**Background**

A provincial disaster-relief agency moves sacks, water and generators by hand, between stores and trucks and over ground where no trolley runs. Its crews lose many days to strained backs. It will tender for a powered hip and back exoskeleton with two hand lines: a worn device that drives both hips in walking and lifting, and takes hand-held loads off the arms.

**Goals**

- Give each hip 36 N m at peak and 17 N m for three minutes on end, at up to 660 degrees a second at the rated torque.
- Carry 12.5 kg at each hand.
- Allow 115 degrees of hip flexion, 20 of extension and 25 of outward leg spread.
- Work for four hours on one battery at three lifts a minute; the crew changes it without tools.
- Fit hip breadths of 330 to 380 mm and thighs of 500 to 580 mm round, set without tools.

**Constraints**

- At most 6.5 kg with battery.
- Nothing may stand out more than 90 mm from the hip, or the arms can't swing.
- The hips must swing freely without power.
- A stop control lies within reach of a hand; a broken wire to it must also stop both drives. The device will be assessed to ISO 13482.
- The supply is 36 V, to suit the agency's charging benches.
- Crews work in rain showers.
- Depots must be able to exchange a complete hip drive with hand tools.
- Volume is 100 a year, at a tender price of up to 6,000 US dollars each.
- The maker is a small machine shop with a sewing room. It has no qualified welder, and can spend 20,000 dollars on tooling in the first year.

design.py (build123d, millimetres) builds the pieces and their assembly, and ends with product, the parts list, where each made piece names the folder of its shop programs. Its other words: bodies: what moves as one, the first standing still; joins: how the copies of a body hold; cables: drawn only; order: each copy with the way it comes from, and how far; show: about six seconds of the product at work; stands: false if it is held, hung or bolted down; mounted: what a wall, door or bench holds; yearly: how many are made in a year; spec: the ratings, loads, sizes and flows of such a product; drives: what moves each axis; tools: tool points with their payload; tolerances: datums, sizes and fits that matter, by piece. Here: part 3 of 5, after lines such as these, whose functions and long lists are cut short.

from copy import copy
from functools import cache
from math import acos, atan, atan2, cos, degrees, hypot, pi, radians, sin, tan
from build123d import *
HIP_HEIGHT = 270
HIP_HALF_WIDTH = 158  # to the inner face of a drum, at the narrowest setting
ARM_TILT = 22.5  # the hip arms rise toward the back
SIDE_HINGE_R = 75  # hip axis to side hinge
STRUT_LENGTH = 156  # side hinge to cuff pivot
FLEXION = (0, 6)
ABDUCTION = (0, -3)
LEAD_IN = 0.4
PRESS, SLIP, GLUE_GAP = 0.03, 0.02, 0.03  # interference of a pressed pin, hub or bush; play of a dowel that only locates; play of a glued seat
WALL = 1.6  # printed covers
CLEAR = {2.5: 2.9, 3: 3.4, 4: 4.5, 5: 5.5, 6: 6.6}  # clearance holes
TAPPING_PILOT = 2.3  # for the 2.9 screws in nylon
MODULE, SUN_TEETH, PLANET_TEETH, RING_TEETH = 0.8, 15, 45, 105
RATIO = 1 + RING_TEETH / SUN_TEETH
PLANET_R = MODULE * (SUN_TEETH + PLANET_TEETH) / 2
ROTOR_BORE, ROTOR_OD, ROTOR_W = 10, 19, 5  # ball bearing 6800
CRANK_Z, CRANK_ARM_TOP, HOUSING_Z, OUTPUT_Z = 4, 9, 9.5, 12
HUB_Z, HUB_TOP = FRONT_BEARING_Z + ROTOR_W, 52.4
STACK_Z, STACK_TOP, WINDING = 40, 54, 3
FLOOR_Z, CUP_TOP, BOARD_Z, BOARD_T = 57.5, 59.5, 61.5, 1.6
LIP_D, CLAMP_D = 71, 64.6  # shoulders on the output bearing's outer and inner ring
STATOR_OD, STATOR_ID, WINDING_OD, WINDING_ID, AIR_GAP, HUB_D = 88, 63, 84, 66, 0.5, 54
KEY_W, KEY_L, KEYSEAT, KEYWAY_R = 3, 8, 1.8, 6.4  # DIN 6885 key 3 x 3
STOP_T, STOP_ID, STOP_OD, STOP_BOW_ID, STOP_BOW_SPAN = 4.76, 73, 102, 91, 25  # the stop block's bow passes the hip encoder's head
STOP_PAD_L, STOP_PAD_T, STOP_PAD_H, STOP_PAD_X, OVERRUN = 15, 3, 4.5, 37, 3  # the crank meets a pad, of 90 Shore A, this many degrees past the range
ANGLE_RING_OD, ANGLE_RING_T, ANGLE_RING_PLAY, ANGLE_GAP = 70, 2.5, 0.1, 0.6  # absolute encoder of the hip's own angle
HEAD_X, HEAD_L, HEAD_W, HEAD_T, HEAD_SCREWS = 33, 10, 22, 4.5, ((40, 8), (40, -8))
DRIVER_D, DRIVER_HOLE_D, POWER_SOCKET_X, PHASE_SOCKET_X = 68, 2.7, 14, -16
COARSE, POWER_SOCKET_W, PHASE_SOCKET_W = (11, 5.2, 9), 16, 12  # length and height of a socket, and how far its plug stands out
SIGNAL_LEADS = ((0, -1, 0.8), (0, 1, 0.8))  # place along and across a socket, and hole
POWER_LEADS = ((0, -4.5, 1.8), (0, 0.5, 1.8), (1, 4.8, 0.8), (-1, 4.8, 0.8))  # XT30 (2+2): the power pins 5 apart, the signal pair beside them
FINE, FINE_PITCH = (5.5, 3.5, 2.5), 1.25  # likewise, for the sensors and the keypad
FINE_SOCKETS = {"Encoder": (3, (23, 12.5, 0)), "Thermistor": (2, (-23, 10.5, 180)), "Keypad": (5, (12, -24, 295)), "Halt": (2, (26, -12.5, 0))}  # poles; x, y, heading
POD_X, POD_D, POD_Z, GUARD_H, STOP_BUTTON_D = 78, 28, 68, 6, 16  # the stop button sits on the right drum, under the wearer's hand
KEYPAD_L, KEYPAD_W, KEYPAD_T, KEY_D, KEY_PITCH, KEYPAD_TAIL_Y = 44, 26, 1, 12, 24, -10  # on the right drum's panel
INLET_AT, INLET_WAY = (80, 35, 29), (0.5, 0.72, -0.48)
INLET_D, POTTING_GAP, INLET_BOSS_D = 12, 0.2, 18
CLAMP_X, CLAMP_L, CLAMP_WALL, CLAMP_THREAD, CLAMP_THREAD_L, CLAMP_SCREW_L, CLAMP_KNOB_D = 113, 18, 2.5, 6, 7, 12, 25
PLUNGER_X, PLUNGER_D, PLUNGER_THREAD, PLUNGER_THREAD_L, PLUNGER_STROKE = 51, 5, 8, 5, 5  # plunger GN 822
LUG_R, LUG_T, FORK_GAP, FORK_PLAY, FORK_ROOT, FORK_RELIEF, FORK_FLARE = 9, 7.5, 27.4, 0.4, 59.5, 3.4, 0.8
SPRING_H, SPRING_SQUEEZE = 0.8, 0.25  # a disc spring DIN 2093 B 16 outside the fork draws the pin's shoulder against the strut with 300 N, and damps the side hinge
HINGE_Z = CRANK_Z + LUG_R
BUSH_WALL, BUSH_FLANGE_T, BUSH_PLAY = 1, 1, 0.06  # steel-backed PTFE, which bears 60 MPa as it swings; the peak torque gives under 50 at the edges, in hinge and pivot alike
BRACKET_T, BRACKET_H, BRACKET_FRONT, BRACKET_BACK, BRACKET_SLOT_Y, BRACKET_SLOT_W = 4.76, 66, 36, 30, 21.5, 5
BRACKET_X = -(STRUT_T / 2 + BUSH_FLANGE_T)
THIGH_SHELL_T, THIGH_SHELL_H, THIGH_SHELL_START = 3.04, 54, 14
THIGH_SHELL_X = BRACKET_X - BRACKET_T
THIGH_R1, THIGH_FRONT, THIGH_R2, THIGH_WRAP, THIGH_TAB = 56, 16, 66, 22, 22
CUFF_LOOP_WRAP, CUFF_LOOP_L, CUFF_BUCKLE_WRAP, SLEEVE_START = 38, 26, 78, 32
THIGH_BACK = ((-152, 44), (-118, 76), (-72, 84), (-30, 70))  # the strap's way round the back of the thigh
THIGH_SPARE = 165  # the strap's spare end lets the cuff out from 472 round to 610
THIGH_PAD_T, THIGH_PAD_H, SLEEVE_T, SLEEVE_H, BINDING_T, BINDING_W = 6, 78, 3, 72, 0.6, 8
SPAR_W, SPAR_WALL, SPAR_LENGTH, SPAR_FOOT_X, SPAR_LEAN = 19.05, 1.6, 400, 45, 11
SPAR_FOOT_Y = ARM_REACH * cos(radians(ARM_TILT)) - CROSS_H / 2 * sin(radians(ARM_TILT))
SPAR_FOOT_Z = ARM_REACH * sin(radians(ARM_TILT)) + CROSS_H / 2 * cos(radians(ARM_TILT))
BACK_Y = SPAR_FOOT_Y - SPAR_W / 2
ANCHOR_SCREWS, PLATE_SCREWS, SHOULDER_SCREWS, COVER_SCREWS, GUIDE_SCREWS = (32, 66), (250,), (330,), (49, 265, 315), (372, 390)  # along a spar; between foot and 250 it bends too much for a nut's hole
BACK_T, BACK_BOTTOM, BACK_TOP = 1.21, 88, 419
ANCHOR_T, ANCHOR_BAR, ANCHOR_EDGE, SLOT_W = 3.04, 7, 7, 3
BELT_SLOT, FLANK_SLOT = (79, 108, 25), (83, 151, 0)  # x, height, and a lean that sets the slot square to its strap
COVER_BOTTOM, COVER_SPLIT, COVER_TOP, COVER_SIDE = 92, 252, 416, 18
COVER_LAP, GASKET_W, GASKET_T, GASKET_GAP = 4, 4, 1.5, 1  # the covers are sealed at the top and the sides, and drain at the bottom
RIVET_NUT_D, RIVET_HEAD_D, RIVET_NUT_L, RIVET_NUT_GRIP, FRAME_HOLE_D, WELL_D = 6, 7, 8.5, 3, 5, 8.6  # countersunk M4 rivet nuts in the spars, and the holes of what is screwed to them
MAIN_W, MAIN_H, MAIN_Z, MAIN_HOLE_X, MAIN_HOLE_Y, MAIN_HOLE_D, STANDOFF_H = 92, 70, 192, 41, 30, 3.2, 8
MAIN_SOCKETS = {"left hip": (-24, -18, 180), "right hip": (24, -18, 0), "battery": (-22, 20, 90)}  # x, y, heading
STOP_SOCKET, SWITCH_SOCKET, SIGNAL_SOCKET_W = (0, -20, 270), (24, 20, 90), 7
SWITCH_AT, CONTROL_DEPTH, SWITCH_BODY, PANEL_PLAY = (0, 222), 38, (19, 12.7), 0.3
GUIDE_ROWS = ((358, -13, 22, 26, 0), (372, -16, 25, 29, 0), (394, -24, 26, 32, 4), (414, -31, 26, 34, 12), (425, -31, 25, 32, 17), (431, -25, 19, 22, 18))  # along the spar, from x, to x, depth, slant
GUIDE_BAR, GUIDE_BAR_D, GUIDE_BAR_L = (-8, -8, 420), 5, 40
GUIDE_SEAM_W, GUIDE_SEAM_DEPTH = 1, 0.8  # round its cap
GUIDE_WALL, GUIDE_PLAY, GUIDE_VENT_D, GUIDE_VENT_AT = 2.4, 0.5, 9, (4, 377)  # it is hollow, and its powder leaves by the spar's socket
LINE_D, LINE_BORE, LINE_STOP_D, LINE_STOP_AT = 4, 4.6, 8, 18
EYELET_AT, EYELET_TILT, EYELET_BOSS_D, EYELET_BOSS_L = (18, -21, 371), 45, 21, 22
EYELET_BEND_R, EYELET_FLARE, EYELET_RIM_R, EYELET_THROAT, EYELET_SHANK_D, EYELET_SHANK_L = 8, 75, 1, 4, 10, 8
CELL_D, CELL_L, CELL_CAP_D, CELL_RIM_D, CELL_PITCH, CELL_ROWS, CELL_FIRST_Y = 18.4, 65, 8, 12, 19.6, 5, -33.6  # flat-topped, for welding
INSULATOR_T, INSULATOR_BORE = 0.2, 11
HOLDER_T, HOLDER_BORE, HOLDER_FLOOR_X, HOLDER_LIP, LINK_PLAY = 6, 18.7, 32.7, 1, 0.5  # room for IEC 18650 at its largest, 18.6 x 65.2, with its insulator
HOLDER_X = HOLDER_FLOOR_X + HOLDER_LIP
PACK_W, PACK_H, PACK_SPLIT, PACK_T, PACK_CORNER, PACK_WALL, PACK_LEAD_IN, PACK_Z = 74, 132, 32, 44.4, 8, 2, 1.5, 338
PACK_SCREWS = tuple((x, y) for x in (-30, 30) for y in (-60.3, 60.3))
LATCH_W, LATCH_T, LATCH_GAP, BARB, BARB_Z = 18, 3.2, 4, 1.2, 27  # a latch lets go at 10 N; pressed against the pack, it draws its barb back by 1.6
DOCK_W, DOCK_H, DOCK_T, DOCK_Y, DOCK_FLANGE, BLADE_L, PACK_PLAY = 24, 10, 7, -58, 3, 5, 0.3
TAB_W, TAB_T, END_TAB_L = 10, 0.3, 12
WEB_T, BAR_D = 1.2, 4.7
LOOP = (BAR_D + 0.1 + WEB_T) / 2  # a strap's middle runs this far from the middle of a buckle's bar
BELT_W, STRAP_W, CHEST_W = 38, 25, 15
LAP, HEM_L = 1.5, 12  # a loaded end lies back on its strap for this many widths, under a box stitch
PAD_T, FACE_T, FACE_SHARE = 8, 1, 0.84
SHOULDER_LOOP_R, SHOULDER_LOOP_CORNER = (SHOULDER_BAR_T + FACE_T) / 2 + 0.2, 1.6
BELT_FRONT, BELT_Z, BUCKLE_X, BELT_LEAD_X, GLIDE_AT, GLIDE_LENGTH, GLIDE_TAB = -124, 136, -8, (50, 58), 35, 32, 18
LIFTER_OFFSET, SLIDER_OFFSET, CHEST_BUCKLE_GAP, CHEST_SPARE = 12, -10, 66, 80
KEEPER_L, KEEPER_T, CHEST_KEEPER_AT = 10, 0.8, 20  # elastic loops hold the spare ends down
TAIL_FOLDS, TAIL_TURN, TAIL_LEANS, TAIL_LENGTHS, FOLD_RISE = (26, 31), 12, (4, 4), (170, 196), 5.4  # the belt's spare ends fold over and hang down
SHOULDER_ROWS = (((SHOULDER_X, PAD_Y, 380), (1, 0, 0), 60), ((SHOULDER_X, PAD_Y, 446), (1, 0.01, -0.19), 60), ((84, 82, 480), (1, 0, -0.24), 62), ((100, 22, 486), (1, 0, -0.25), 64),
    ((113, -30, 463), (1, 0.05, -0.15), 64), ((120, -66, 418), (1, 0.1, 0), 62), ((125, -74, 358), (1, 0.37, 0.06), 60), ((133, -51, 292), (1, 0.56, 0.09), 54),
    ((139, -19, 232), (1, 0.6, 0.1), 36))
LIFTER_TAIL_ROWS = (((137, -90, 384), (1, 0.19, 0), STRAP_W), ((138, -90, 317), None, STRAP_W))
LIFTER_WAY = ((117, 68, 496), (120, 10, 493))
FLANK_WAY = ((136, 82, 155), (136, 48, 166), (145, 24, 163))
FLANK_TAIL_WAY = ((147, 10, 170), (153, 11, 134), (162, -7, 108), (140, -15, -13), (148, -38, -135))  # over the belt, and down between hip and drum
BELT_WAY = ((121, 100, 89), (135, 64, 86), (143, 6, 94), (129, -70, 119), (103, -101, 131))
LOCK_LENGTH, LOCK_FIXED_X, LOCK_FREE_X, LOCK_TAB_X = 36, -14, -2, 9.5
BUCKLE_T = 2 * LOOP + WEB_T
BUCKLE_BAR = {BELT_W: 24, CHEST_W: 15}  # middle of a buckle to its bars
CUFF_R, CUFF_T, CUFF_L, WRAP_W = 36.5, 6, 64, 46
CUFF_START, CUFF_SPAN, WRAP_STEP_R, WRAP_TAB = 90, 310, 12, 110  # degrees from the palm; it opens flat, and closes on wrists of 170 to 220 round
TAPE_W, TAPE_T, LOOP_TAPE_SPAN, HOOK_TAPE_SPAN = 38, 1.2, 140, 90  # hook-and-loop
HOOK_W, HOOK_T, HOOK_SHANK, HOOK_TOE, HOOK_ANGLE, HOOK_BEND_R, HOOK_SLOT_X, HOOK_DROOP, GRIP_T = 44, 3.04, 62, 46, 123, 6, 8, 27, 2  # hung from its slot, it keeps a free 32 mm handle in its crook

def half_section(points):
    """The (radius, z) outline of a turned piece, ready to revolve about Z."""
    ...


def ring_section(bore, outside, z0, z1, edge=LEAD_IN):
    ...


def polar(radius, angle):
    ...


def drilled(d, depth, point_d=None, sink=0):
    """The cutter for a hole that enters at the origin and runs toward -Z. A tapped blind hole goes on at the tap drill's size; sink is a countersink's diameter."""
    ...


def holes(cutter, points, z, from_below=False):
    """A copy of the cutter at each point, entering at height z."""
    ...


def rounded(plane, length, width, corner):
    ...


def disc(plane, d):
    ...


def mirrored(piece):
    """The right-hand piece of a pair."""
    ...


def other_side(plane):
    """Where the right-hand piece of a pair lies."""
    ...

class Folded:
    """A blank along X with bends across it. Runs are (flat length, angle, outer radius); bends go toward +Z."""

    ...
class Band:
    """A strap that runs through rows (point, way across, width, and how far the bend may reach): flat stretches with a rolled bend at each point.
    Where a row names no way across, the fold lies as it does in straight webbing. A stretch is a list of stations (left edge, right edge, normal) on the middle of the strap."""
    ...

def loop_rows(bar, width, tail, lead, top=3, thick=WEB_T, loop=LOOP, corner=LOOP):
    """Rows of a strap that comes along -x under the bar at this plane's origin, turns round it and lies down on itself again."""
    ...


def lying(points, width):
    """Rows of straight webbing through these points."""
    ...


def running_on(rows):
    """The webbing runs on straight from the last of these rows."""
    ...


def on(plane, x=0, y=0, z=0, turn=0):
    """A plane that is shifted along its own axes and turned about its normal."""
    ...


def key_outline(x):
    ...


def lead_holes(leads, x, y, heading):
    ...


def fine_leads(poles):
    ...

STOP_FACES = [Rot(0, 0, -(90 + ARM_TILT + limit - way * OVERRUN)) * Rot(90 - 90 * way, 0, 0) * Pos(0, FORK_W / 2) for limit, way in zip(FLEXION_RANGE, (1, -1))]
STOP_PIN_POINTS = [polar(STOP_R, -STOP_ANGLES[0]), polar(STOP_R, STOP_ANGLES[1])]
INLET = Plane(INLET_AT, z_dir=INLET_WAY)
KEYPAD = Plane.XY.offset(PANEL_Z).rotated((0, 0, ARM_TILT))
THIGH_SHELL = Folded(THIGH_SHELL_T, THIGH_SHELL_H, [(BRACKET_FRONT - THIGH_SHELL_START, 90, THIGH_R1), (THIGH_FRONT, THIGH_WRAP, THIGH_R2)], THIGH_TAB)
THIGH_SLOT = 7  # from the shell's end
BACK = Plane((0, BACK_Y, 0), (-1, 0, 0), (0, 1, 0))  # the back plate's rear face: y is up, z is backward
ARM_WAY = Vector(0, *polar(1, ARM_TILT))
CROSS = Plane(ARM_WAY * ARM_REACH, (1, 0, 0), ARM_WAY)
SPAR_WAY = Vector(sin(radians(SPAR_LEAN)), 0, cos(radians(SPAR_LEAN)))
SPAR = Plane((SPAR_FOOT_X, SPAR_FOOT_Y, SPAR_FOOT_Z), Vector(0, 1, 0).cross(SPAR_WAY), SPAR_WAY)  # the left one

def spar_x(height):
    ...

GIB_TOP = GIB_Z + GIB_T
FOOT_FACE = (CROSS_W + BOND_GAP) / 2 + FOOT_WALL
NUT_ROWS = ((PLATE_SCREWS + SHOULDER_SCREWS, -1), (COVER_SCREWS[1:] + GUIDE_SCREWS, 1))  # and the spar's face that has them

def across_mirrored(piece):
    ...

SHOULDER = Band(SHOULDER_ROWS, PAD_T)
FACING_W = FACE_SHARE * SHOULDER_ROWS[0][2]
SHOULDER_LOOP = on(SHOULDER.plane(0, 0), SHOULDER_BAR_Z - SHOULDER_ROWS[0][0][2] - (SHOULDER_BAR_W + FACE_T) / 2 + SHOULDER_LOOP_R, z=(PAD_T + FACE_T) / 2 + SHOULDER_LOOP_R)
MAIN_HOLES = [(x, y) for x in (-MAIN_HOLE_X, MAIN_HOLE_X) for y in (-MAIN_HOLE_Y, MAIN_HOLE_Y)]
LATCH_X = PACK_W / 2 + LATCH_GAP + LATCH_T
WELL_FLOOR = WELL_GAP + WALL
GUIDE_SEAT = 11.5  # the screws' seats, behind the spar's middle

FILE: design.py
def eyelet_seat(side):
    """Where a hand line's eyelet sits on its guide; the line leaves along -z."""
    return Plane(Pos(side * EYELET_AT[0], *EYELET_AT[1:]) * Rot(-EYELET_TILT, 0, 0))

@cache
def make_left_shoulder_guide():
    """It caps the spar and carries the load lifter and the hand line."""
    (x, y, z), seat, socket = GUIDE_BAR, eyelet_seat(1), SPAR_W + GUIDE_PLAY
    section = lambda s, x0, x1, depth, slant, more=0: rounded(Plane(Pos((x0 + x1) / 2, 0, s) * Rot(0, slant, 0)), x1 - x0 + 2 * more, depth + 2 * more, 0.33 * depth - 3 * (s < 380) + more)
    pocket = lambda more: rounded(Plane.XZ.shift_origin((x, 0, z)).offset(-y - 7 - more), STRAP_W + 2 + 2 * more, 11 + 2 * more, 2 + more)
    bar, upright = Plane.YZ.shift_origin((0, y, z)).offset(x + GUIDE_BAR_L / 2), (Align.CENTER, Align.CENTER, Align.MIN)
    with BuildPart() as room:  # walls stay round the spar, the lifter and the line
        loft([section(*row, -GUIDE_WALL) for row in GUIDE_ROWS])
        split(bisect_by=Plane(section(*GUIDE_ROWS[-2]).face()), keep=Keep.BOTTOM)
        split(bisect_by=Plane.XY.offset(GUIDE_SCREWS[0]), keep=Keep.TOP)
        Box(socket + 2 * GUIDE_WALL, 3 * socket, SPAR_LENGTH + GUIDE_WALL, align=upright, mode=Mode.SUBTRACT)
        extrude(pocket(GUIDE_WALL), 30, mode=Mode.SUBTRACT)
        extrude(disc(on(bar, z=GUIDE_WALL), GUIDE_BAR_D + 2 * GUIDE_WALL), -60, mode=Mode.SUBTRACT)
        extrude(disc(seat, EYELET_SHANK_D + 2 * GUIDE_WALL), 70, mode=Mode.SUBTRACT)
    with BuildPart() as guide:
        loft([section(*row) for row in GUIDE_ROWS])
        extrude(section(*GUIDE_ROWS[-2], 3) - section(*GUIDE_ROWS[-2], -GUIDE_SEAM_DEPTH), -GUIDE_SEAM_W, mode=Mode.SUBTRACT)
        add(room.part, mode=Mode.SUBTRACT)
        extrude(disc(seat, EYELET_BOSS_D), EYELET_BOSS_L, taper=10)
        with Locations((0, -GUIDE_PLAY / 2)):  # its screws draw it against the spar's rear face
            Box(socket, socket, SPAR_LENGTH, align=upright, mode=Mode.SUBTRACT)
        extrude(disc(Plane.XY.offset(SPAR_LENGTH), GUIDE_VENT_D), GUIDE_WALL, mode=Mode.SUBTRACT)
        extrude(disc(on(Plane.YZ, *GUIDE_VENT_AT), GUIDE_VENT_D), socket / 2 + GUIDE_WALL, mode=Mode.SUBTRACT)
        extrude(pocket(0), 20, mode=Mode.SUBTRACT)
        extrude(disc(bar, GUIDE_BAR_D + POTTING_GAP), -60, mode=Mode.SUBTRACT)
        for bore, start, length in ((EYELET_SHANK_D + POTTING_GAP, 0, EYELET_SHANK_L + 0.5), (LINE_D + 1, 0, LINE_STOP_AT), (LINE_STOP_D + 0.4, LINE_STOP_AT, 50)):
            extrude(disc(on(seat, z=start), bore), length, mode=Mode.SUBTRACT)
        for s in GUIDE_SCREWS:
            well = Plane((0, GUIDE_SEAT, s), z_dir=(0, 1, 0))
            extrude(disc(well, WELL_D), 10, mode=Mode.SUBTRACT)
            extrude(disc(well, FRAME_HOLE_D), -4, mode=Mode.SUBTRACT)
    return guide.part


def make_right_shoulder_guide():
    return across_mirrored(make_left_shoulder_guide())


# The eyelet's section, as (radius, z): its trumpet runs from the throat into a round rim
TRUMPET_CENTRE = Vector(LINE_BORE / 2 + EYELET_BEND_R, EYELET_THROAT)
TRUMPET_END, RIM_CENTRE = (TRUMPET_CENTRE - Vector(polar(r, EYELET_FLARE)) for r in (EYELET_BEND_R, EYELET_BEND_R - EYELET_RIM_R))
EYELET_R, EYELET_FACE = RIM_CENTRE.X + EYELET_RIM_R, RIM_CENTRE.Y - EYELET_RIM_R
EYELET_SHANK = [(EYELET_R, 0), (EYELET_SHANK_D / 2, 0), (EYELET_SHANK_D / 2, EYELET_SHANK_L - LEAD_IN), (EYELET_SHANK_D / 2 - LEAD_IN, EYELET_SHANK_L), (LINE_BORE / 2 + LEAD_IN, EYELET_SHANK_L), (LINE_BORE / 2, EYELET_SHANK_L - LEAD_IN)]


def make_line_eyelet():
    rim, throat = (EYELET_R, RIM_CENTRE.Y), (LINE_BORE / 2, EYELET_THROAT)
    with BuildPart() as eyelet:
        with BuildSketch(Plane.XZ):
            with BuildLine():
                Polyline(rim, *EYELET_SHANK, throat)
                TangentArc(throat, TRUMPET_END, tangent=(0, -1))
                TangentArc(rim, TRUMPET_END, tangent=(0, -1))
            make_face()
        revolve(axis=Axis.Z)
    return eyelet.part


def make_main_board():
    with BuildPart() as board:
        extrude(rounded(Plane.XY, MAIN_W, MAIN_H, 4), BOARD_T)
        add(holes(drilled(MAIN_HOLE_D, BOARD_T), MAIN_HOLES, BOARD_T), mode=Mode.SUBTRACT)
        add([hole for at in MAIN_SOCKETS.values() for hole in lead_holes(POWER_LEADS, *at)] + lead_holes(SIGNAL_LEADS, *STOP_SOCKET) + lead_holes(SIGNAL_LEADS, *SWITCH_SOCKET), mode=Mode.SUBTRACT)
    return board.part


# ======================================================================= Battery: z points backward from the case's floor
# In the order of the series: out along the floor and back under the lid, so that both ends lie at the protection board
CELL_POINTS = [(CELL_FIRST_Y + row * CELL_PITCH, (PACK_T + way * CELL_PITCH) / 2) for way in (-1, 1) for row in range(CELL_ROWS)[::-way]]


def make_cell_holder():
    """One at each end keeps the cells 1.2 apart. Its two lips stop the cans' rims; between them it is cut back, so that the links lie flat on the cells. x runs along the cells."""
    face, web = on(Plane.YZ, CELL_FIRST_Y + (CELL_ROWS - 1) * CELL_PITCH / 2, PACK_T / 2, HOLDER_X), CELL_PITCH - HOLDER_BORE
    with BuildPart() as holder:
        extrude(rounded(face, CELL_ROWS * CELL_PITCH + web, 2 * CELL_PITCH + web, CELL_PITCH / 2), -HOLDER_T)
        with BuildSketch(Plane.YZ.offset(HOLDER_FLOOR_X)):
            with Locations(*CELL_POINTS):
                Circle(HOLDER_BORE / 2)
        extrude(amount=-HOLDER_T, mode=Mode.SUBTRACT)
        with BuildSketch(face):
            Rectangle(PACK_H, CELL_PITCH + TAB_W + 2 * LINK_PLAY)
        extrude(amount=-HOLDER_LIP - LINK_PLAY, mode=Mode.SUBTRACT)
    return holder.part


def make_battery_case():
    with BuildPart() as case:
        extrude(rounded(Plane.XY, PACK_W, PACK_H, PACK_CORNER), PACK_SPLIT)
        chamfer(case.faces().sort_by(Axis.Z)[0].edges(), PACK_LEAD_IN)
        extrude(rounded(Plane.XY.offset(PACK_WALL), PACK_W - 2 * PACK_WALL, PACK_H - 2 * PACK_WALL, PACK_CORNER - PACK_WALL), PACK_SPLIT, mode=Mode.SUBTRACT)
        with Locations(*[(way * (HOLDER_X + PACK_PLAY + 1), y, PACK_WALL) for way in (1, -1) for y, _ in CELL_POINTS[1:CELL_ROWS:2]]):  # lugs that keep the cell holders off the walls
            Box(2, 8, 4, align=(Align.CENTER, Align.CENTER, Align.MIN))
        with BuildSketch(Plane.XY.offset(PACK_WALL)):
            with Locations(*PACK_SCREWS):
                Circle(3.8)
        extrude(amount=PACK_SPLIT - PACK_WALL)
        for more, start, floor, mode in ((PACK_WALL, 1, PACK_WALL, Mode.ADD), (0, -1, 0, Mode.SUBTRACT)):  # a niche for the dock, with the pack's plug in its roof
            with Locations((0, start - PACK_H / 2, floor)):
                Box(DOCK_W + 1 + 2 * more, DOCK_Y + (DOCK_H + 1 + PACK_H) / 2 - start + more, DOCK_T, align=(Align.CENTER, Align.MIN, Align.MIN), mode=mode)
        with Locations((0, DOCK_Y, DOCK_T)):
            Box(DOCK_W - 4, DOCK_H - 3, PACK_WALL, align=(Align.CENTER, Align.CENTER, Align.MIN), mode=Mode.SUBTRACT)
        inner, root = LATCH_X - LATCH_T, PACK_W / 2 - PACK_WALL
        with BuildSketch(Plane.XZ):  # two latches: the barb has a 15 degree lead-in
            Polygon((root, 0), (LATCH_X - PACK_LEAD_IN, 0), (LATCH_X, PACK_LEAD_IN), (LATCH_X, BARB_Z - 0.8 - (PACK_PLAY + BARB) / tan(radians(15))), (LATCH_X + PACK_PLAY + BARB, BARB_Z - 0.8), (LATCH_X + PACK_PLAY + BARB, BARB_Z),
                    (LATCH_X, BARB_Z), (LATCH_X, PACK_T), (inner, PACK_T), (inner, 3), (root, 3), align=None)
            mirror(about=Plane.YZ)
        extrude(amount=LATCH_W / 2, both=True)
        add(holes(drilled(TAPPING_PILOT, 10), PACK_SCREWS, PACK_SPLIT), mode=Mode.SUBTRACT)
    return case.part


def make_battery_lid():
    with BuildPart() as lid:
        extrude(rounded(Plane.XY.offset(PACK_SPLIT), PACK_W, PACK_H, PACK_CORNER), PACK_T - PACK_SPLIT)
        fillet(lid.faces().sort_by(Axis.Z)[-1].edges(), 3)
        extrude(rounded(Plane.XY.offset(PACK_SPLIT), PACK_W - 2 * PACK_WALL, PACK_H - 2 * PACK_WALL, PACK_CORNER - PACK_WALL), PACK_T - PACK_SPLIT - PACK_WALL, mode=Mode.SUBTRACT)
        with BuildSketch(Plane.XY.offset(PACK_SPLIT)):
            with Locations(*PACK_SCREWS):
                Circle(4.2)
        extrude(amount=PACK_T - PACK_SPLIT - PACK_WALL)
        with Locations(*[(0, way * (PACK_H / 2 - PACK_WALL - 0.8), PACK_SPLIT + 1) for way in (1, -1)]):  # lugs that pilot it in the case
            Box(8, 1.2, 8)
            with Locations((0, 0, 2)):
                Box(8, 2.4, 4)
        add(holes(drilled(6, 12), PACK_SCREWS, PACK_SPLIT + PACK_WALL, True) + holes(drilled(3.2, 4), PACK_SCREWS, PACK_SPLIT, True), mode=Mode.SUBTRACT)
    return lid.part


# ======================================================================= Harness
def strap(band):
    with BuildPart() as piece:
        add(band.solid())
    return piece.part


def webbing(*runs):
    return Band([row for run in runs for row in run], WEB_T)


def on_shoulder(flat, share=0.5):
    """The middle of a buckle that lies on the left shoulder strap: x runs along the strap toward the chest."""
    return SHOULDER.plane(flat, share, PAD_T / 2 + FACE_T + BUCKLE_T / 2)


def lock_bar(lock, fixed):
    """A ladder lock's fixed or adjusting bar; x points the way its strap leaves."""
    return on(lock, LOCK_FIXED_X, turn=180) if fixed else on(lock, LOCK_FREE_X)


def anchor_bar(slot):
    """The bar beside a slot of the left strap anchor."""
    return on(on(Plane((slot[0], BACK_Y - BACK_T - ANCHOR_T / 2, slot[1]), (1, 0, 0), (0, 1, 0)), turn=slot[2]), (SLOT_W - WEB_T) / 2 + LOOP)


def belt_half(i):
    """From its anchor round the waist and through the buckle, which grips it at any length. Both halves are laid out on the left."""
    bar = on(BELT_BUCKLE, BUCKLE_BAR[BELT_W] + (-2 * BUCKLE_X if i else 0))
    lead = BELT_LEAD_X[i] - bar.origin.X
    rows = [*running_on(loop_rows(anchor_bar(BELT_SLOT), BELT_W, 3, 22, top=5)[::-1]), *lying(BELT_WAY, BELT_W), *loop_rows(bar, BELT_W, 6, lead)[:3]]
    over = on(bar, z=LOOP)
    if i:  # the right end follows the belt round its corner before it falls
        over = Plane(on(over, lead).location * Rot(0, TAIL_TURN, 0))
        rows.append((over.origin, (0, 0, 1), BELT_W, 3))
    fold, down = on(over, TAIL_FOLDS[i]), on(over, turn=TAIL_LEANS[i] - 90)
    crease = (fold.x_dir + down.x_dir).normalized()
    turned = fold.origin + fold.z_dir * FOLD_RISE + crease * FOLD_RISE / tan(radians(crease.get_angle(fold.x_dir)))
    hang = [(turned + down.x_dir * TAIL_LENGTHS[i] * share - down.z_dir * back, down.y_dir, BELT_W) for share, back in ((0.5, 0), (1, 6))]
    return webbing(rows, [(fold.origin, crease, BELT_W), (turned, crease, BELT_W)], hang)


FACING = SHOULDER.layer(0, len(SHOULDER_ROWS) - 2, FACE_T, FACE_SHARE, 1)
SHOULDER_FACE = Band(loop_rows(SHOULDER_LOOP, FACING_W, 4, 30, 7.5, FACE_T, SHOULDER_LOOP_R, SHOULDER_LOOP_CORNER)[::-1], FACE_T).joined(FACING).lapped_first(LAP * FACING_W)
UPPER_LOCK = on(on_shoulder(4), -LOCK_LENGTH / 2, LIFTER_OFFSET)
LOWER_LOCK = on(on_shoulder(-1, 1), LOCK_LENGTH / 2)
LIFTER_BAR = Plane(SPAR.from_local_coords(GUIDE_BAR), (0, -1, 0), SPAR.z_dir)
BELT_BUCKLE = Plane((BUCKLE_X, BELT_FRONT - LOOP, BELT_Z), (1, 0, 0), (0, -1, 0))
STRAP_LAP, BELT_LAP = LAP * STRAP_W, LAP * BELT_W
LIFTER = webbing(running_on(loop_rows(LIFTER_BAR, STRAP_W, 10, 30)[::-1]), lying(LIFTER_WAY, STRAP_W), loop_rows(lock_bar(UPPER_LOCK, True), STRAP_W, 6, 22)).lapped(STRAP_LAP).lapped_first(STRAP_LAP)
LIFTER_TAIL = webbing(loop_rows(lock_bar(UPPER_LOCK, False), STRAP_W, 24, 26), LIFTER_TAIL_ROWS).hemmed((0, 1, 0))
LOCK_LOOP = webbing(loop_rows(lock_bar(LOWER_LOCK, True), STRAP_W, STRAP_LAP, STRAP_LAP + 12))
FLANK = webbing(running_on(loop_rows(anchor_bar(FLANK_SLOT), STRAP_W, 3, 24, top=5)[::-1]), lying(FLANK_WAY, STRAP_W),
                running_on(loop_rows(lock_bar(LOWER_LOCK, False), STRAP_W, 16, 38)), lying(FLANK_TAIL_WAY, STRAP_W)).lapped_first(STRAP_LAP).hemmed((0, 1, 0))
GLIDE = on(belt_half(0).plane(5 + len(BELT_WAY)).shift_origin((BELT_LEAD_X[0], BELT_FRONT, BELT_Z)), -GLIDE_AT)
LEFT_BELT, RIGHT_BELT = (belt_half(i).lapped_first(BELT_LAP).hemmed((0, 1, 0)) for i in range(2))
CHEST = on(on_shoulder(5), y=SLIDER_OFFSET)
SLIDER = Plane(CHEST.origin, CHEST.z_dir.cross(Vector(0, 0, 1)), CHEST.z_dir)  # x points to the middle of the chest
CHEST_BUCKLE = on(SLIDER, CHEST_BUCKLE_GAP)
SHORT_CHEST = webbing(loop_rows(SLIDER, CHEST_W, CHEST_W, 0)[:0:-1], loop_rows(on(CHEST_BUCKLE, -BUCKLE_BAR[CHEST_W], turn=180), CHEST_W, CHEST_W, 0)[1:])
CHEST_LEAD = SLIDER.from_local_coords((0, 0, -LOOP)).X / -SLIDER.x_dir.X - CHEST_BUCKLE_GAP - BUCKLE_BAR[CHEST_W]  # from the buckle's bar to the middle
LONG_CHEST = webbing(loop_rows(on(CHEST_BUCKLE, BUCKLE_BAR[CHEST_W]), CHEST_W, 8, CHEST_LEAD)[:0:-1], [(other_side(SLIDER).from_local_coords((CHEST_LEAD + CHEST_BUCKLE_GAP + BUCKLE_BAR[CHEST_W], 0, -LOOP)), other_side(SLIDER).y_dir, CHEST_W, 12)],
                     loop_rows(other_side(SLIDER), CHEST_W, LAP * CHEST_W, 0)[1:]).lapped_first(CHEST_SPARE)
CHEST_KEEPER = on(CHEST_BUCKLE, BUCKLE_BAR[CHEST_W] + CHEST_KEEPER_AT, z=(WEB_T + 0.1) / 2 - LOOP)


def make_left_shoulder_pad():
    return strap(SHOULDER)


def make_right_shoulder_pad():
    return mirrored(make_left_shoulder_pad())


def make_left_shoulder_facing():
    """It carries the strap's load, and is looped round the shoulder bar."""
    return strap(SHOULDER_FACE)


def make_right_shoulder_facing():
    return mirrored(make_left_shoulder_facing())


# ======================================================================= Thigh cuff: x points outward from the cuff's pivot and y backward. The right one is the left one upside down
def round_thigh(x, y):
    """Where a layer of the cuff starts: it runs forward, and bends toward the thigh."""
    return Plane((x, y, 0), (0, -1, 0), (-1, 0, 0))


def further_round(place, angle):
    return place * Rot(0, -angle, 0)


def facing_out(place):
    return Plane(place * Rot(180, 0, 0))


THIGH_SHELL_PLACE = round_thigh(THIGH_SHELL_X, -THIGH_SHELL_START).location
THIGH_PAD = Folded(THIGH_PAD_T, THIGH_PAD_H, [(BRACKET_FRONT + BRACKET_BACK, 90, THIGH_R1 - THIGH_SHELL_T), (THIGH_FRONT, CUFF_BUCKLE_WRAP, THIGH_R2 - THIGH_SHELL_T)], 34)
THIGH_PAD_PLACE = round_thigh(THIGH_SHELL_X - THIGH_SHELL_T, BRACKET_BACK).location
SLEEVE_END = 6


def sleeve_layer(width, more=0):
    """The sleeve's run round the shell; more thickens it on both faces."""
    outer = SLEEVE_T + more
    return Folded(outer + more, width, [(SLEEVE_END, 90 - SLEEVE_START, THIGH_R1 + outer), (THIGH_FRONT, THIGH_WRAP, THIGH_R2 + outer)], SLEEVE_END)


SLEEVE = sleeve_layer(SLEEVE_H)
SLEEVE_PLACE = further_round(round_thigh(THIGH_SHELL_X, -BRACKET_FRONT).location * Pos(0, 0, THIGH_R1), SLEEVE_START) * Pos(-SLEEVE_END, 0, -THIGH_R1 - SLEEVE_T)
SHELL_BAR = further_round(THIGH_SHELL_PLACE * THIGH_SHELL.at(2, THIGH_TAB - THIGH_SLOT + (SLOT_W - WEB_T) / 2 + LOOP), CUFF_LOOP_WRAP - THIGH_WRAP)
CUFF_BUCKLE = facing_out(further_round(SHELL_BAR * Pos(CUFF_LOOP_L, 0, 0), CUFF_BUCKLE_WRAP - CUFF_LOOP_WRAP) * Pos(BUCKLE_BAR[BELT_W], 0, 0))
OVERLAP = LOOP + WEB_T + 0.1
CUFF_LOOP = webbing([(facing_out(SHELL_BAR).from_local_coords((x, 0, z)), (0, 0, 1), BELT_W, LOOP) for x, z in
                     ((CUFF_LOOP_L - 4, LOOP), (-LOOP, LOOP), (-LOOP, -LOOP), (CUFF_LOOP_L + LOOP, -LOOP), (CUFF_LOOP_L + LOOP, OVERLAP), (3, OVERLAP))])
BRACKET_BAR = Plane((BRACKET_X - BRACKET_T / 2, BRACKET_SLOT_Y + (BRACKET_SLOT_W - WEB_T) / 2 + LOOP, 0), (0, 1, 0), (1, 0, 0))
THIGH_RUN = webbing(loop_rows(on(CUFF_BUCKLE, BUCKLE_BAR[BELT_W]), BELT_W, 6, 26)[::-1], [((x, y, 0), (0, 0, 1), BELT_W, 17) for x, y in THIGH_BACK], loop_rows(BRACKET_BAR, BELT_W, 6, 22))
THIGH_STRAP = THIGH_RUN.lapped(BELT_LAP).lapped_first(THIGH_SPARE)  # sewn at the bracket, and threaded round the buckle's bar, which grips it at any length
REAR_PAD = THIGH_RUN.layer(6, 5 + len(THIGH_BACK), THIGH_PAD_T, 1.7, 1 if THIGH_RUN.plane(7).z_dir.Y < 0 else -1)


THIGH_KEEPER = THIGH_RUN.plane(8, lift=(WEB_T + 0.1) / 2 * (1 if THIGH_RUN.plane(8).z_dir.Y > 0 else -1))


def thigh_pad_blank():
    return THIGH_PAD.blank(18)


def make_thigh_pad():
    with BuildPart() as pad:
        add(THIGH_PAD.formed(thigh_pad_blank()))
    return pad.part


def sleeve_blank():
    return SLEEVE.blank(5)


def make_thigh_sleeve():
    with BuildPart() as sleeve:
        add(SLEEVE.formed(sleeve_blank()))
    return sleeve.part


def make_rear_thigh_pad():
    return strap(REAR_PAD)


# ======================================================================= Wrist set: z runs along the forearm toward the hand, x toward the palm
RING_END = 4


def wrist_layer(thick, width, inner, span):
    return Folded(thick, width, [(RING_END, span, inner + thick)], RING_END)


def round_wrist(angle, outer):
    """Where a layer starts that runs round the wrist from this angle."""
    return Rot(0, 0, angle + 90) * Rot(-90, 0, 0) * Pos(-RING_END, 0, -outer)


# The wrap is laminated to the cuff from edge to edge. It then bridges the cuff's gap, and its tab closes on its own beginning
WRAP_R, WRAP_FLAT = CUFF_R + WEB_T, 1.5
TAB_R = WRAP_R + 2 * TAPE_T + WEB_T
WRAP_BRIDGE = ((TAB_R - WRAP_STEP_R) ** 2 + WRAP_FLAT ** 2 - (WRAP_R - WRAP_STEP_R) ** 2) ** 0.5
WRAP_STEP = degrees(atan(WRAP_BRIDGE / (WRAP_R - WRAP_STEP_R)) + atan(WRAP_FLAT / (TAB_R - WRAP_STEP_R)))
WRIST_CUFF = wrist_layer(CUFF_T, CUFF_L, CUFF_R - CUFF_T, CUFF_SPAN)
WRIST_WRAP = Folded(WEB_T, WRAP_W, [(RING_END, CUFF_SPAN, WRAP_R), (WRAP_BRIDGE, WRAP_STEP, WRAP_STEP_R), (WRAP_FLAT, 360 - CUFF_SPAN - WRAP_STEP + WRAP_TAB, TAB_R)], RING_END)
LOOP_TAPE, HOOK_TAPE = wrist_layer(TAPE_T, TAPE_W, WRAP_R, LOOP_TAPE_SPAN), wrist_layer(TAPE_T, TAPE_W, WRAP_R + TAPE_T, HOOK_TAPE_SPAN)
WRIST_CUFF_PLACE, WRIST_WRAP_PLACE = round_wrist(CUFF_START, CUFF_R), round_wrist(CUFF_START, WRAP_R)
LOOP_TAPE_PLACE, HOOK_TAPE_PLACE = round_wrist(CUFF_START, WRAP_R + TAPE_T), round_wrist(CUFF_START + WRAP_TAB - HOOK_TAPE_SPAN, WRAP_R + 2 * TAPE_T)
HOOK_STRAP_X = CUFF_R + 1.5 * WEB_T
ADJUSTER_BAR = Plane((HOOK_STRAP_X + LOOP, 0, -CUFF_L / 2 - 30), (0, 0, 1), (1, 0, 0))
HOOK_LEAD = 17
HOOK_BAR = Plane(Pos(HOOK_STRAP_X, 0, WRAP_W / 2 - 5) * Rot(0, HOOK_DROOP, 0) * Plane((LOOP, 0, HOOK_LEAD), (0, 0, -1), (1, 0, 0)).location)
HOOK_STRAP = webbing(loop_rows(ADJUSTER_BAR, STRAP_W, STRAP_LAP, 0)[:0:-1], loop_rows(HOOK_BAR, STRAP_W, 3, HOOK_LEAD)).lapped(STRAP_LAP)
HOOK = Folded(HOOK_T, HOOK_W, [(HOOK_SHANK, HOOK_ANGLE, HOOK_BEND_R + HOOK_T)], HOOK_TOE)
HOOK_PLACE = on(HOOK_BAR, HOOK_SLOT_X - (SLOT_W - WEB_T) / 2 - LOOP, z=-HOOK_T / 2, turn=180).location
GRIP_START = 20
GRIP = Folded(GRIP_T, HOOK_W - 2, [(HOOK_SHANK - GRIP_START, HOOK_ANGLE, HOOK_BEND_R)], HOOK_TOE - 1)
GRIP_PLACE = HOOK_PLACE * Pos(GRIP_START, 0, HOOK_T)


def hook_blank():
    return HOOK.blank(9, [(HOOK_SLOT_X, STRAP_W + 4)])


def wrist_cuff_blank():
    return WRIST_CUFF.blank(3)


def make_wrist_cuff():
    with BuildPart() as cuff:
        add(WRIST_CUFF.formed(wrist_cuff_blank()))
    return cuff.part


def wrist_wrap_blank():
    return WRIST_WRAP.blank(3)


def make_wrist_wrap():
    with BuildPart() as wrap:
        add(WRIST_WRAP.formed(wrist_wrap_blank()))
    return wrap.part


def make_hook():
    with BuildPart() as hook:
        add(HOOK.formed(hook_blank()))
    return hook.part


def grip_blank():
    return GRIP.blank(8)


def make_hook_grip():
    with BuildPart() as grip:
        add(GRIP.formed(grip_blank()))
    return grip.part


# ======================================================================= Bought parts
def turned(points):
    with BuildPart() as piece:
        revolve(half_section(points), Axis.Z)
    return piece.part


def tube(bore, outside, z0, z1, edge=0):
    return turned(ring_section(bore, outside, z0, z1, edge) if edge else [(bore / 2, z0), (outside / 2, z0), (outside / 2, z1), (bore / 2, z1)])


def dowel(d, length):
    return tube(0, d, 0, length, d / 10)


@cache
def screw(kind, d, length):
    """kind: cap (ISO 4762), button (ISO 7380), sunk (ISO 10642) or tapping."""
    r, dome = d / 2, (0.95 if d < 6 else 0.875) * d
    head = {"cap": [(r, 0), (0.875 * d, 0), (0.875 * d, 0.9 * d), (0.79 * d, d)],
            "button": [(r, 0), (dome, 0), (dome, 0.08 * d), (0.905 * dome, 0.22 * d), (0.685 * dome, 0.42 * d), (0.39 * d, 0.55 * d)],
            "sunk": [(r, -0.62 * d), (1.12 * d, 0)],
            "tapping": [(r, 0), (0.95 * d, 0), (0.95 * d, 0.48 * d), (0.63 * d, 0.83 * d)]}[kind]
    tip = [(0.1 * d, -length), (r, 0.8 * d - length)] if kind == "tapping" else [(0.38 * d, -length), (r, 0.12 * d - length)]
    top = head[-1][1]
    with BuildPart() as piece:
        revolve(half_section([(0, -length), *tip, *head, (0, top)]), Axis.Z)
        with BuildSketch(Plane.XY.offset(top)):
            if kind == "tapping":
                Rectangle(d, 0.22 * d)
                Rectangle(0.22 * d, d)
            else:
                RegularPolygon((0.75 if kind == "cap" else 0.62) * d / 2, 6, major_radius=False)
        extrude(amount=-0.38 * d, mode=Mode.SUBTRACT)
    return piece.part


def flanged_bush(bore, length, flange_d):
    """The length counts the flange, which lies below z = 0."""
    a, b, end = (bore + BUSH_PLAY) / 2, (bore + PRESS) / 2 + BUSH_WALL, length - BUSH_FLANGE_T
    return turned([(a, -BUSH_FLANGE_T), (flange_d / 2, -BUSH_FLANGE_T), (flange_d / 2, 0), (b, 0), (b, end - 0.3), (b - 0.3, end), (a, end)])


def disc_spring(bore, outside, thick):
    """At its free height: its inner edge reaches into the washer at z = 0 by as much as it is squeezed."""
    a, b, top = bore / 2, outside / 2, SPRING_H
    return turned([(a, -SPRING_SQUEEZE), (b, top - thick), (b, top), (a, thick - SPRING_SQUEEZE)])


def o_ring(bore, cord):
    with BuildPart() as piece:
        Torus((bore + cord) / 2, cord / 2)
    return piece.part


def stator():
    a, b = WINDING_ID / 2, WINDING_OD / 2
    return turned([(a, STACK_Z - WINDING), (b, STACK_Z - WINDING), (b, STACK_Z), (STATOR_OD / 2 - 0.03, STACK_Z), (STATOR_OD / 2 - 0.03, STACK_TOP), (b, STACK_TOP), (b, STACK_TOP + WINDING), (a, STACK_TOP + WINDING),
                   (a, STACK_TOP), (STATOR_ID / 2, STACK_TOP), (STATOR_ID / 2, STACK_Z), (a, STACK_Z)])


def rotor():
    """A steel ring with 20 magnets; its inner lip stops on the hub."""
    r, lip = STATOR_ID / 2 - AIR_GAP, HUB_TOP - 0.6
    with BuildPart() as piece:
        revolve(half_section([(HUB_D / 2, STACK_Z), (r, STACK_Z), (r, STACK_TOP), (HUB_D / 2 - 1.2, STACK_TOP), (HUB_D / 2 - 1.2, lip), (HUB_D / 2, lip)]), Axis.Z)
        with PolarLocations(r, 20):
            Box(4, 1.2, 3 * STACK_TOP, mode=Mode.SUBTRACT)
    return piece.part


def key():
    with BuildPart() as piece:
        extrude(key_outline(ROTOR_BORE / 2 - KEYSEAT), KEY_W)
    return piece.part


def board_socket(width, leads, size=COARSE):
    """A keyed right-angle socket that stands on z = 0 and opens toward +x."""
    length, height, _ = size
    with BuildPart() as piece:
        Box(length, width, height, align=(Align.CENTER, Align.CENTER, Align.MIN))
        extrude(plug_nose(width, size), -length / 2, mode=Mode.SUBTRACT)
        for along, across, hole in leads:
            extrude(disc(on(Plane.XY, along, across), hole - 0.2), -BOARD_T - 0.5)
    return piece.part


def plug_nose(width, size):
    length, height, _ = size
    with BuildSketch(Plane.YZ.shift_origin((0, 0, height / 2)).offset(length / 2)) as nose:
        Rectangle(width - 2, 0.7 * height)
        chamfer(nose.vertices().group_by(Axis.X)[0], height / 5)
    return nose.sketch

def board_plug(width, size=COARSE):
    length, height, grip = size
    with BuildPart() as piece:
        with Locations((length / 2, 0, height / 2)):
            Box(grip, width - 1, height - 0.4, align=(Align.MIN, Align.CENTER, Align.CENTER))
        extrude(plug_nose(width + PRESS, size), -length / 2)
    return piece.part


def fine_socket(kind):
    poles = FINE_SOCKETS[kind][0]
    return board_socket(poles * FINE_PITCH + 3, fine_leads(poles), FINE)


def fine_plug(kind):
    return board_plug(FINE_SOCKETS[kind][0] * FINE_PITCH + 3, FINE)


def angle_head():
    """Its nose reaches under the code ring on the crank."""
    with BuildPart() as piece:
        with Locations((HEAD_X, 0, HOUSING_Z - HEAD_T)):
            Box(HEAD_L, HEAD_W, HEAD_T, align=(Align.MIN, Align.CENTER, Align.MIN))
        extrude(disc(Plane.XY.offset(CRANK_ARM_TOP - ANGLE_GAP), LIP_D), HEAD_T, mode=Mode.SUBTRACT)
        add(holes(drilled(CLEAR[2.5], HEAD_T), HEAD_SCREWS, HOUSING_Z), mode=Mode.SUBTRACT)
    return piece.part


def keypad():
    """The keys turn the assist up and down; two lights between them show mode and charge."""
    with BuildPart() as piece:
        extrude(rounded(Plane.XY, KEYPAD_L, KEYPAD_W, 6), KEYPAD_T)
        for d, points in ((KEY_D, ((-KEY_PITCH / 2, 0), (KEY_PITCH / 2, 0))), (KEY_D / 3, ((0, -KEY_D / 3), (0, KEY_D / 3)))):
            with BuildSketch(Plane.XY.offset(KEYPAD_T)):
                with Locations(*points):
                    Circle(d / 2)
            extrude(amount=KEYPAD_T / 2, taper=45)
    return piece.part


def clamp_knob():
    """z = 0 is the screw's tip."""
    r, top = CLAMP_THREAD / 2, CLAMP_SCREW_L + 13
    with BuildPart() as piece:
        revolve(half_section([(0, 0), (r - 0.7, 0), (r, 0.7), (r, CLAMP_SCREW_L), (2 * r, CLAMP_SCREW_L), (2 * r, top - 8), (CLAMP_KNOB_D / 2, top - 6), (CLAMP_KNOB_D / 2, top - 1.5), (CLAMP_KNOB_D / 2 - 1.5, top), (0, top)]), Axis.Z)
        with PolarLocations(CLAMP_KNOB_D / 2 + 2, 7):
            Cylinder(4, 2 * top + 2, mode=Mode.SUBTRACT)
    return piece.part


LOOM_SOCKET_H, LOOM_SOCKET_DEPTH, LOOM_PLUG_TOP = 8, 9, 38


def loom_socket():
    return turned([(0, -LOOM_SOCKET_DEPTH), (INLET_D / 2 - 0.5, -LOOM_SOCKET_DEPTH), (INLET_D / 2, 0.5 - LOOM_SOCKET_DEPTH), (INLET_D / 2, 0), (7.5, 0), (7.5, 2), (INLET_D / 2, 2), (INLET_D / 2, LOOM_SOCKET_H), (0, LOOM_SOCKET_H)])


def loom_plug():
    return turned([(INLET_D / 2, 2.4), (7.4, 2.4), (7.4, 13), (6.2, 13), (6.2, 14), (6.6, 14), (6.2, 25), (4.6, 28), (4, LOOM_PLUG_TOP), (0, LOOM_PLUG_TOP), (0, LOOM_SOCKET_H), (INLET_D / 2, LOOM_SOCKET_H)])


def plunger_body():
    """z = 0 is the face of the spar's foot."""
    pin, room = PLUNGER_D / 2 + 0.03, 3.6
    with BuildPart() as piece:
        revolve(half_section([(0, -PLUNGER_THREAD_L), (PLUNGER_THREAD / 2, -PLUNGER_THREAD_L), (PLUNGER_THREAD / 2, 0), (4.8, 0), (4.8, 10.5), (0, 10.5)]), Axis.Z)
        with BuildSketch():
            RegularPolygon(5, 6, major_radius=False)
        extrude(amount=3.5)
        revolve(half_section([(0, -6), (pin, -6), (pin, 2), (room, 2), (room, 4 + PLUNGER_STROKE), (pin, 4 + PLUNGER_STROKE), (pin, 12), (0, 12)]), Axis.Z, mode=Mode.SUBTRACT)
    return piece.part


def plunger_pin():
    r, tip = PLUNGER_D / 2, -PLUNGER_THREAD_L - PLUNGER_STROKE
    return turned([(0, tip), (r - 0.5, tip), (r, tip + 0.5), (r, 2), (3.5, 2), (3.5, 4), (r, 4), (r, 10.8), (5.1, 10.8), (5.1, 4.5), (7, 4.5), (7, 8.5), (10.5, 11.5), (10.5, 14), (8, 16), (0, 16.5)])


RAIL = 3  # a buckle's side rails


def buckle_frame(width, x0, x1, bars):
    """Two rails from x0 to x1, joined by round bars (x, z), for a strap of this width."""
    with BuildPart(mode=Mode.PRIVATE) as frame:
        for y in ((width + 1) / 2 + RAIL, -(width + 1) / 2):
            extrude(rounded(Plane.XZ.shift_origin(((x0 + x1) / 2, 0, 0)).offset(-y), x1 - x0, BUCKLE_T, 3), RAIL)
        with BuildSketch(Plane.XZ):
            with Locations(*bars):
                Circle(BAR_D / 2)
        extrude(amount=(width + RAIL) / 2, both=True)
    return frame.part


def ladder_lock():
    with BuildPart() as lock:
        add(buckle_frame(STRAP_W, -LOCK_LENGTH / 2, LOCK_LENGTH / 2 - 2, [(LOCK_FIXED_X, 0), (LOCK_FREE_X, 0)]))
        with BuildSketch(Plane.XY.offset(2 * WEB_T - BUCKLE_T / 2 + 0.1)):  # the tab that pinches the strap
            with Locations(((LOCK_TAB_X + LOCK_LENGTH / 2) / 2 + 1.5, 0)):
                RectangleRounded(LOCK_LENGTH / 2 + 3 - LOCK_TAB_X, STRAP_W + RAIL, 3)
        extrude(amount=3)
    return lock.part


def glide():
    """A three-bar slide with a flat D for hanging a tool."""
    reach = (BAR_D + WEB_T) / 2 + 0.05
    with BuildPart() as piece:
        add(buckle_frame(BELT_W, -GLIDE_LENGTH / 2, GLIDE_LENGTH / 2, [(-12, reach), (0, -reach), (12, reach)]))
        with BuildSketch(Plane.XY.offset(reach - 1.5)):
            with Locations((12, 0)):
                Ellipse(GLIDE_TAB, (BELT_W + 1) / 2)
                Ellipse(GLIDE_TAB - 4, (BELT_W + 1) / 2 - 4, mode=Mode.SUBTRACT)
                Rectangle(GLIDE_TAB, 2 * BELT_W, align=(Align.MAX, Align.CENTER), mode=Mode.SUBTRACT)
        extrude(amount=3)
    return piece.part


def keeper(width):
    """Round two layers of webbing that run along x."""
    with BuildPart() as piece:
        for more, mode in ((KEEPER_T, Mode.ADD), (0, Mode.SUBTRACT)):
            extrude(rounded(Plane.YZ, width + 0.4 + 2 * more, 2 * WEB_T + 0.1 + 2 * more, 0.4 + more), KEEPER_L / 2, both=True, mode=mode)
    return piece.part


def tape(layer):
    return layer.formed(layer.blank(0.5))


def sleeve_binding():
    """Folded over the sleeve's long edges, and laid across its end at the buckle."""
    with BuildPart() as piece:
        with Locations(*[(0, edge * ((SLEEVE_H - BINDING_W) / 2 + BINDING_T), -BINDING_T) for edge in (1, -1)]):
            add(tape(sleeve_layer(BINDING_W, BINDING_T)))
        with Locations(SLEEVE.at(-1, SLEEVE_END / 2) * Pos(0, 0, -(SLEEVE_T + BINDING_T) / 2)):
            Box(SLEEVE_END, SLEEVE_H - BINDING_W, BINDING_T)
        add(tape(SLEEVE), mode=Mode.SUBTRACT)
    return piece.part


def slider():
    with BuildPart() as piece:
        add(buckle_frame(CHEST_W, -13, 5, [(0, 0), (-9.5, 2.35 - BUCKLE_T / 2)]))
    return piece.part


def line_adjuster():
    with BuildPart() as piece:
        add(buckle_frame(STRAP_W, -12, 4, [(0, 0)]))
        with BuildSketch(Plane.XY.offset(-3)):
            Polygon((-6, -15), (-6, 15), (-11, 15), (-24, 5), (-24, -5), (-11, -15), align=None)
        extrude(amount=6)
    return piece.part


def buckle_halves(width):
    """A buckle's two halves and its release tab. The first half's tongue lies in the second half's body."""
    bar = BUCKLE_BAR[width]
    inner, half, top = bar - 5.5, (width + 1) / 2 + RAIL, BUCKLE_T / 2 + 1
    stud = [block(4, 6, top - 1.4, top), block(6, 9, top - 2.4, top - 1.4)]  # it anchors the tab
    tongue = Pos(-inner / 2 + 2, 0, 0) * Box(inner + 4, 0.55 * width, 3, mode=Mode.PRIVATE)
    with BuildPart() as first:
        add(buckle_frame(width, -bar - 4.5, -inner + 3, [(-bar, 0)]))
        with Locations((-inner + 2, 0, 0)):
            Box(4, 2 * half, BUCKLE_T - 1)
        add(tongue)
    with BuildPart() as second:
        add(buckle_frame(width, inner - 3, bar + 4.5, [(bar, 0)]))
        extrude(rounded(on(Plane.XY, 2.1, z=-BUCKLE_T / 2), 2 * inner - 4.2, 2 * half, 4), BUCKLE_T + 1)
        chamfer(second.faces().sort_by(Axis.Z)[-1].edges(), 0.9)
        with Locations(*[(2, way * (half + 9), 0) for way in (1, -1)]):
            Cylinder(11, 20, mode=Mode.SUBTRACT)
        add([tongue, *stud * (width == BELT_W)], mode=Mode.SUBTRACT)
    with BuildPart() as tab:
        extrude(rounded(on(Plane.XY, 6, z=top), 30, 19, 4), 2.4)
        fillet(tab.faces().sort_by(Axis.Z)[-1].edges(), 1)
        add(stud)
    return first.part, second.part, tab.part


def cell():
    """The positive cap lies in the middle of the can's crimped rim, and barely above it."""
    r, rim, vent = CELL_D / 2, CELL_L - INSULATOR_T, CELL_L - 1.2
    return turned([(0, 0), (r - 0.4, 0), (r, 0.5), (r, rim - 0.5), (r - 0.4, rim), (CELL_RIM_D / 2, rim), (CELL_RIM_D / 2, vent), (CELL_CAP_D / 2, vent), (CELL_CAP_D / 2, CELL_L), (0, CELL_L)])


def block(length, width, z0, z1):
    with BuildPart() as piece:
        with Locations((0, 0, z0)):
            Box(length, width, z1 - z0, align=(Align.CENTER, Align.CENTER, Align.MIN))
    return piece.part


def blades(more=0):
    with BuildSketch(Plane.XY.offset(DOCK_T)) as contacts:
        with GridLocations(4, 1, 4, 1):
            Rectangle(0.8 + 2 * more, 5 + 2 * more)
    return contacts.sketch


def dock_socket():
    """The bare blades are on the frame, which is dead without the pack. Its flange lies between the well's floor and the back plate."""
    with BuildPart() as piece:
        add([block(DOCK_W, DOCK_H, -WALL, DOCK_T), block(DOCK_W + 2 * DOCK_FLANGE, DOCK_H + 2 * DOCK_FLANGE, 0.2 - WELL_FLOOR, -WALL)])
        extrude(blades(), BLADE_L)
    return piece.part


def pack_plug():
    """The live contacts lie at the bottom of slots, whose mouths take up the pack's play."""
    with BuildPart() as piece:
        add([block(DOCK_W - 4, DOCK_H - 3, DOCK_T, DOCK_T + PACK_WALL), block(DOCK_W, DOCK_H - 1, DOCK_T + PACK_WALL, DOCK_T + BLADE_L + 1)])
        extrude(blades(), BLADE_L + 0.3, mode=Mode.SUBTRACT)
        extrude(blades(2 * PACK_PLAY), 1, taper=30, mode=Mode.SUBTRACT)
    return piece.part


def rocker_switch():
    with BuildPart() as piece:
        add([block(*SWITCH_BODY, -11, 0), block(21, 15, 0, 2)])
        with BuildSketch(Plane.XZ):
            Polygon((-8, 2), (8.3, 2), (8.3, 5), (0, 3.2), (-8, 3), align=None)
        extrude(amount=5, both=True)
        with Locations((-3.5, 0, -14), (3.5, 0, -14)):
            Box(0.8, 4.8, 6)
        with BuildSketch(Plane.XZ):  # its barbs
            Polygon((9, -WALL), (10.3, -WALL), (9, -7), align=None)
            mirror(about=Plane.YZ)
        extrude(amount=3, both=True)
    return piece.part


def stop_button():
    r = STOP_BUTTON_D / 2
    return turned([(0, -18), (r - 1, -18), (r - 1, -8), (r, -8), (r, 0), (9.5, 0), (9.5, 2), (6, 2), (6, 5), (10.5, 5), (10.5, 8), (8, 10), (0, 10.5)])


def stop_button_nut():
    with BuildPart() as nut:
        with BuildSketch(Plane.XY.offset(-WALL)):
            RegularPolygon(9.5, 6, major_radius=False)
            Circle(STOP_BUTTON_D / 2, mode=Mode.SUBTRACT)
        extrude(amount=-3)
    return nut.part


# ======================================================================= Places; pairs are (left, right)
HIP = Pos(0, 0, HIP_HEIGHT)
SIDES = (1, -1)
FLIP = Rot(180, 0, 0)
DRIVES = [HIP * Plane((side * HIP_HALF_WIDTH, 0, 0), ARM_WAY, (side, 0, 0)).location for side in SIDES]
CRANK_ANGLES = [-side * (90 + ARM_TILT + flexion) for side, flexion in zip(SIDES, FLEXION)]
CRANKS = [drive * Rot(0, 0, angle) for drive, angle in zip(DRIVES, CRANK_ANGLES)]
ROTORS = [drive * Rot(0, 0, RATIO * angle) for drive, angle in zip(DRIVES, CRANK_ANGLES)]
PLANETS = [crank * Rot(0, 0, 120 * k) * Pos(PLANET_R, 0, 0) * Rot(0, 0, -angle * RING_TEETH / PLANET_TEETH) for crank, angle in zip(CRANKS, CRANK_ANGLES) for k in range(3)]
HINGES = [crank * Plane((SIDE_HINGE_R, 0, HINGE_Z), (1, 0, 0), (0, -1, 0)).location for crank in CRANKS]  # z runs from the pin's head to its screw
STRUTS = [hinge * Pos(0, 0, FORK_PLAY / 2) * Rot(0, 0, angle) for hinge, angle in zip(HINGES, ABDUCTION)]
PIVOTS = [strut * Plane((STRUT_LENGTH, 0, 0), (1, 0, 0), (0, -1, 0)).location for strut in STRUTS]  # z points to the thigh
CUFFS = [strut * Plane((STRUT_LENGTH, 0, 0), (0, 1, 0), (-side, 0, 0)).location for strut, side in zip(STRUTS, SIDES)]
OUTWARD = Plane((0, 0, 0), (0, 1, 0), (1, 0, 0)).location
STOP_PINS = [drive * Pos(x, side * y, HOUSING_Z - STOP_T) for drive, side in zip(DRIVES, SIDES) for x, y in STOP_PIN_POINTS]
STOP_BLOCKS = [DRIVES[0] * Pos(0, 0, HOUSING_Z - STOP_T), DRIVES[1] * Pos(0, 0, HOUSING_Z) * FLIP]
STOP_PADS = [place * Pos(0, 0, STOP_T / 2) * face * Plane((STOP_PAD_X, 0, 0), (1, 0, 0), (0, 1, 0)).location for place in STOP_BLOCKS for face in STOP_FACES]
INLETS = [DRIVES[0] * INLET.location, DRIVES[1] * Plane((INLET_AT[0], -INLET_AT[1], INLET_AT[2]), z_dir=(INLET_WAY[0], -INLET_WAY[1], INLET_WAY[2])).location]
POWER_SOCKET_PLACE, PHASE_SOCKET_PLACE = Pos(POWER_SOCKET_X, 0, BOARD_Z + BOARD_T), Pos(PHASE_SOCKET_X, 0, BOARD_Z + BOARD_T) * Rot(0, 0, 180)
FINE_PLACES = {kind: [drive * Pos(x, y, BOARD_Z + BOARD_T) * Rot(0, 0, heading) for drive in DRIVES] for kind, (_, (x, y, heading)) in FINE_SOCKETS.items()}
POD, KEYS = DRIVES[1] * Pos(POD_X, 0, POD_Z), DRIVES[1] * KEYPAD.location
REAR = HIP * BACK.location
SLIDES = [HIP * on(CROSS, turn=90 - 90 * side).location for side in SIDES]  # x points outward
PLUNGERS = [slide * Pos(PLUNGER_X, 0, FOOT_FACE) for slide in SLIDES]
KNOBS = [slide * Pos(CLAMP_X, 0, GIB_TOP) for slide in SLIDES]
ANCHORS = [REAR * Pos(0, 0, -BACK_T) * Rot(0, 180, 0), REAR * Pos(0, 0, -BACK_T - ANCHOR_T)]
GASKET_X = COVER_SIDE + 1 - GASKET_W / 2  # beside a spar's middle
GASKET_TOP, GASKET_MIDDLE = COVER_TOP - WALL / 2, (COVER_BOTTOM + COVER_TOP) / 2
SIDE_GASKET_L, TOP_GASKET_L = round((COVER_TOP - COVER_BOTTOM) / SPAR_WAY.Z), round(2 * spar_x(GASKET_TOP) - SPAR_W - 2)
SPARS = [HIP * SPAR.location, HIP * Pos(-SPAR_FOOT_X, SPAR_FOOT_Y, SPAR_FOOT_Z) * Rot(0, -SPAR_LEAN, 0)]
NUT_SEATS = [spar * Plane((0, face * SPAR_W / 2, s), z_dir=(0, face, 0)).location for distances, face in NUT_ROWS for s in distances for spar in SPARS]
EYELETS = [spar * eyelet_seat(side).location for spar, side in zip(SPARS, SIDES)]
MAIN = REAR * Pos(0, MAIN_Z, STANDOFF_H - BACK_T)
MAIN_PLUGS = [MAIN * Pos(x, y, BOARD_T) * Rot(0, 0, heading) for x, y, heading in MAIN_SOCKETS.values()]
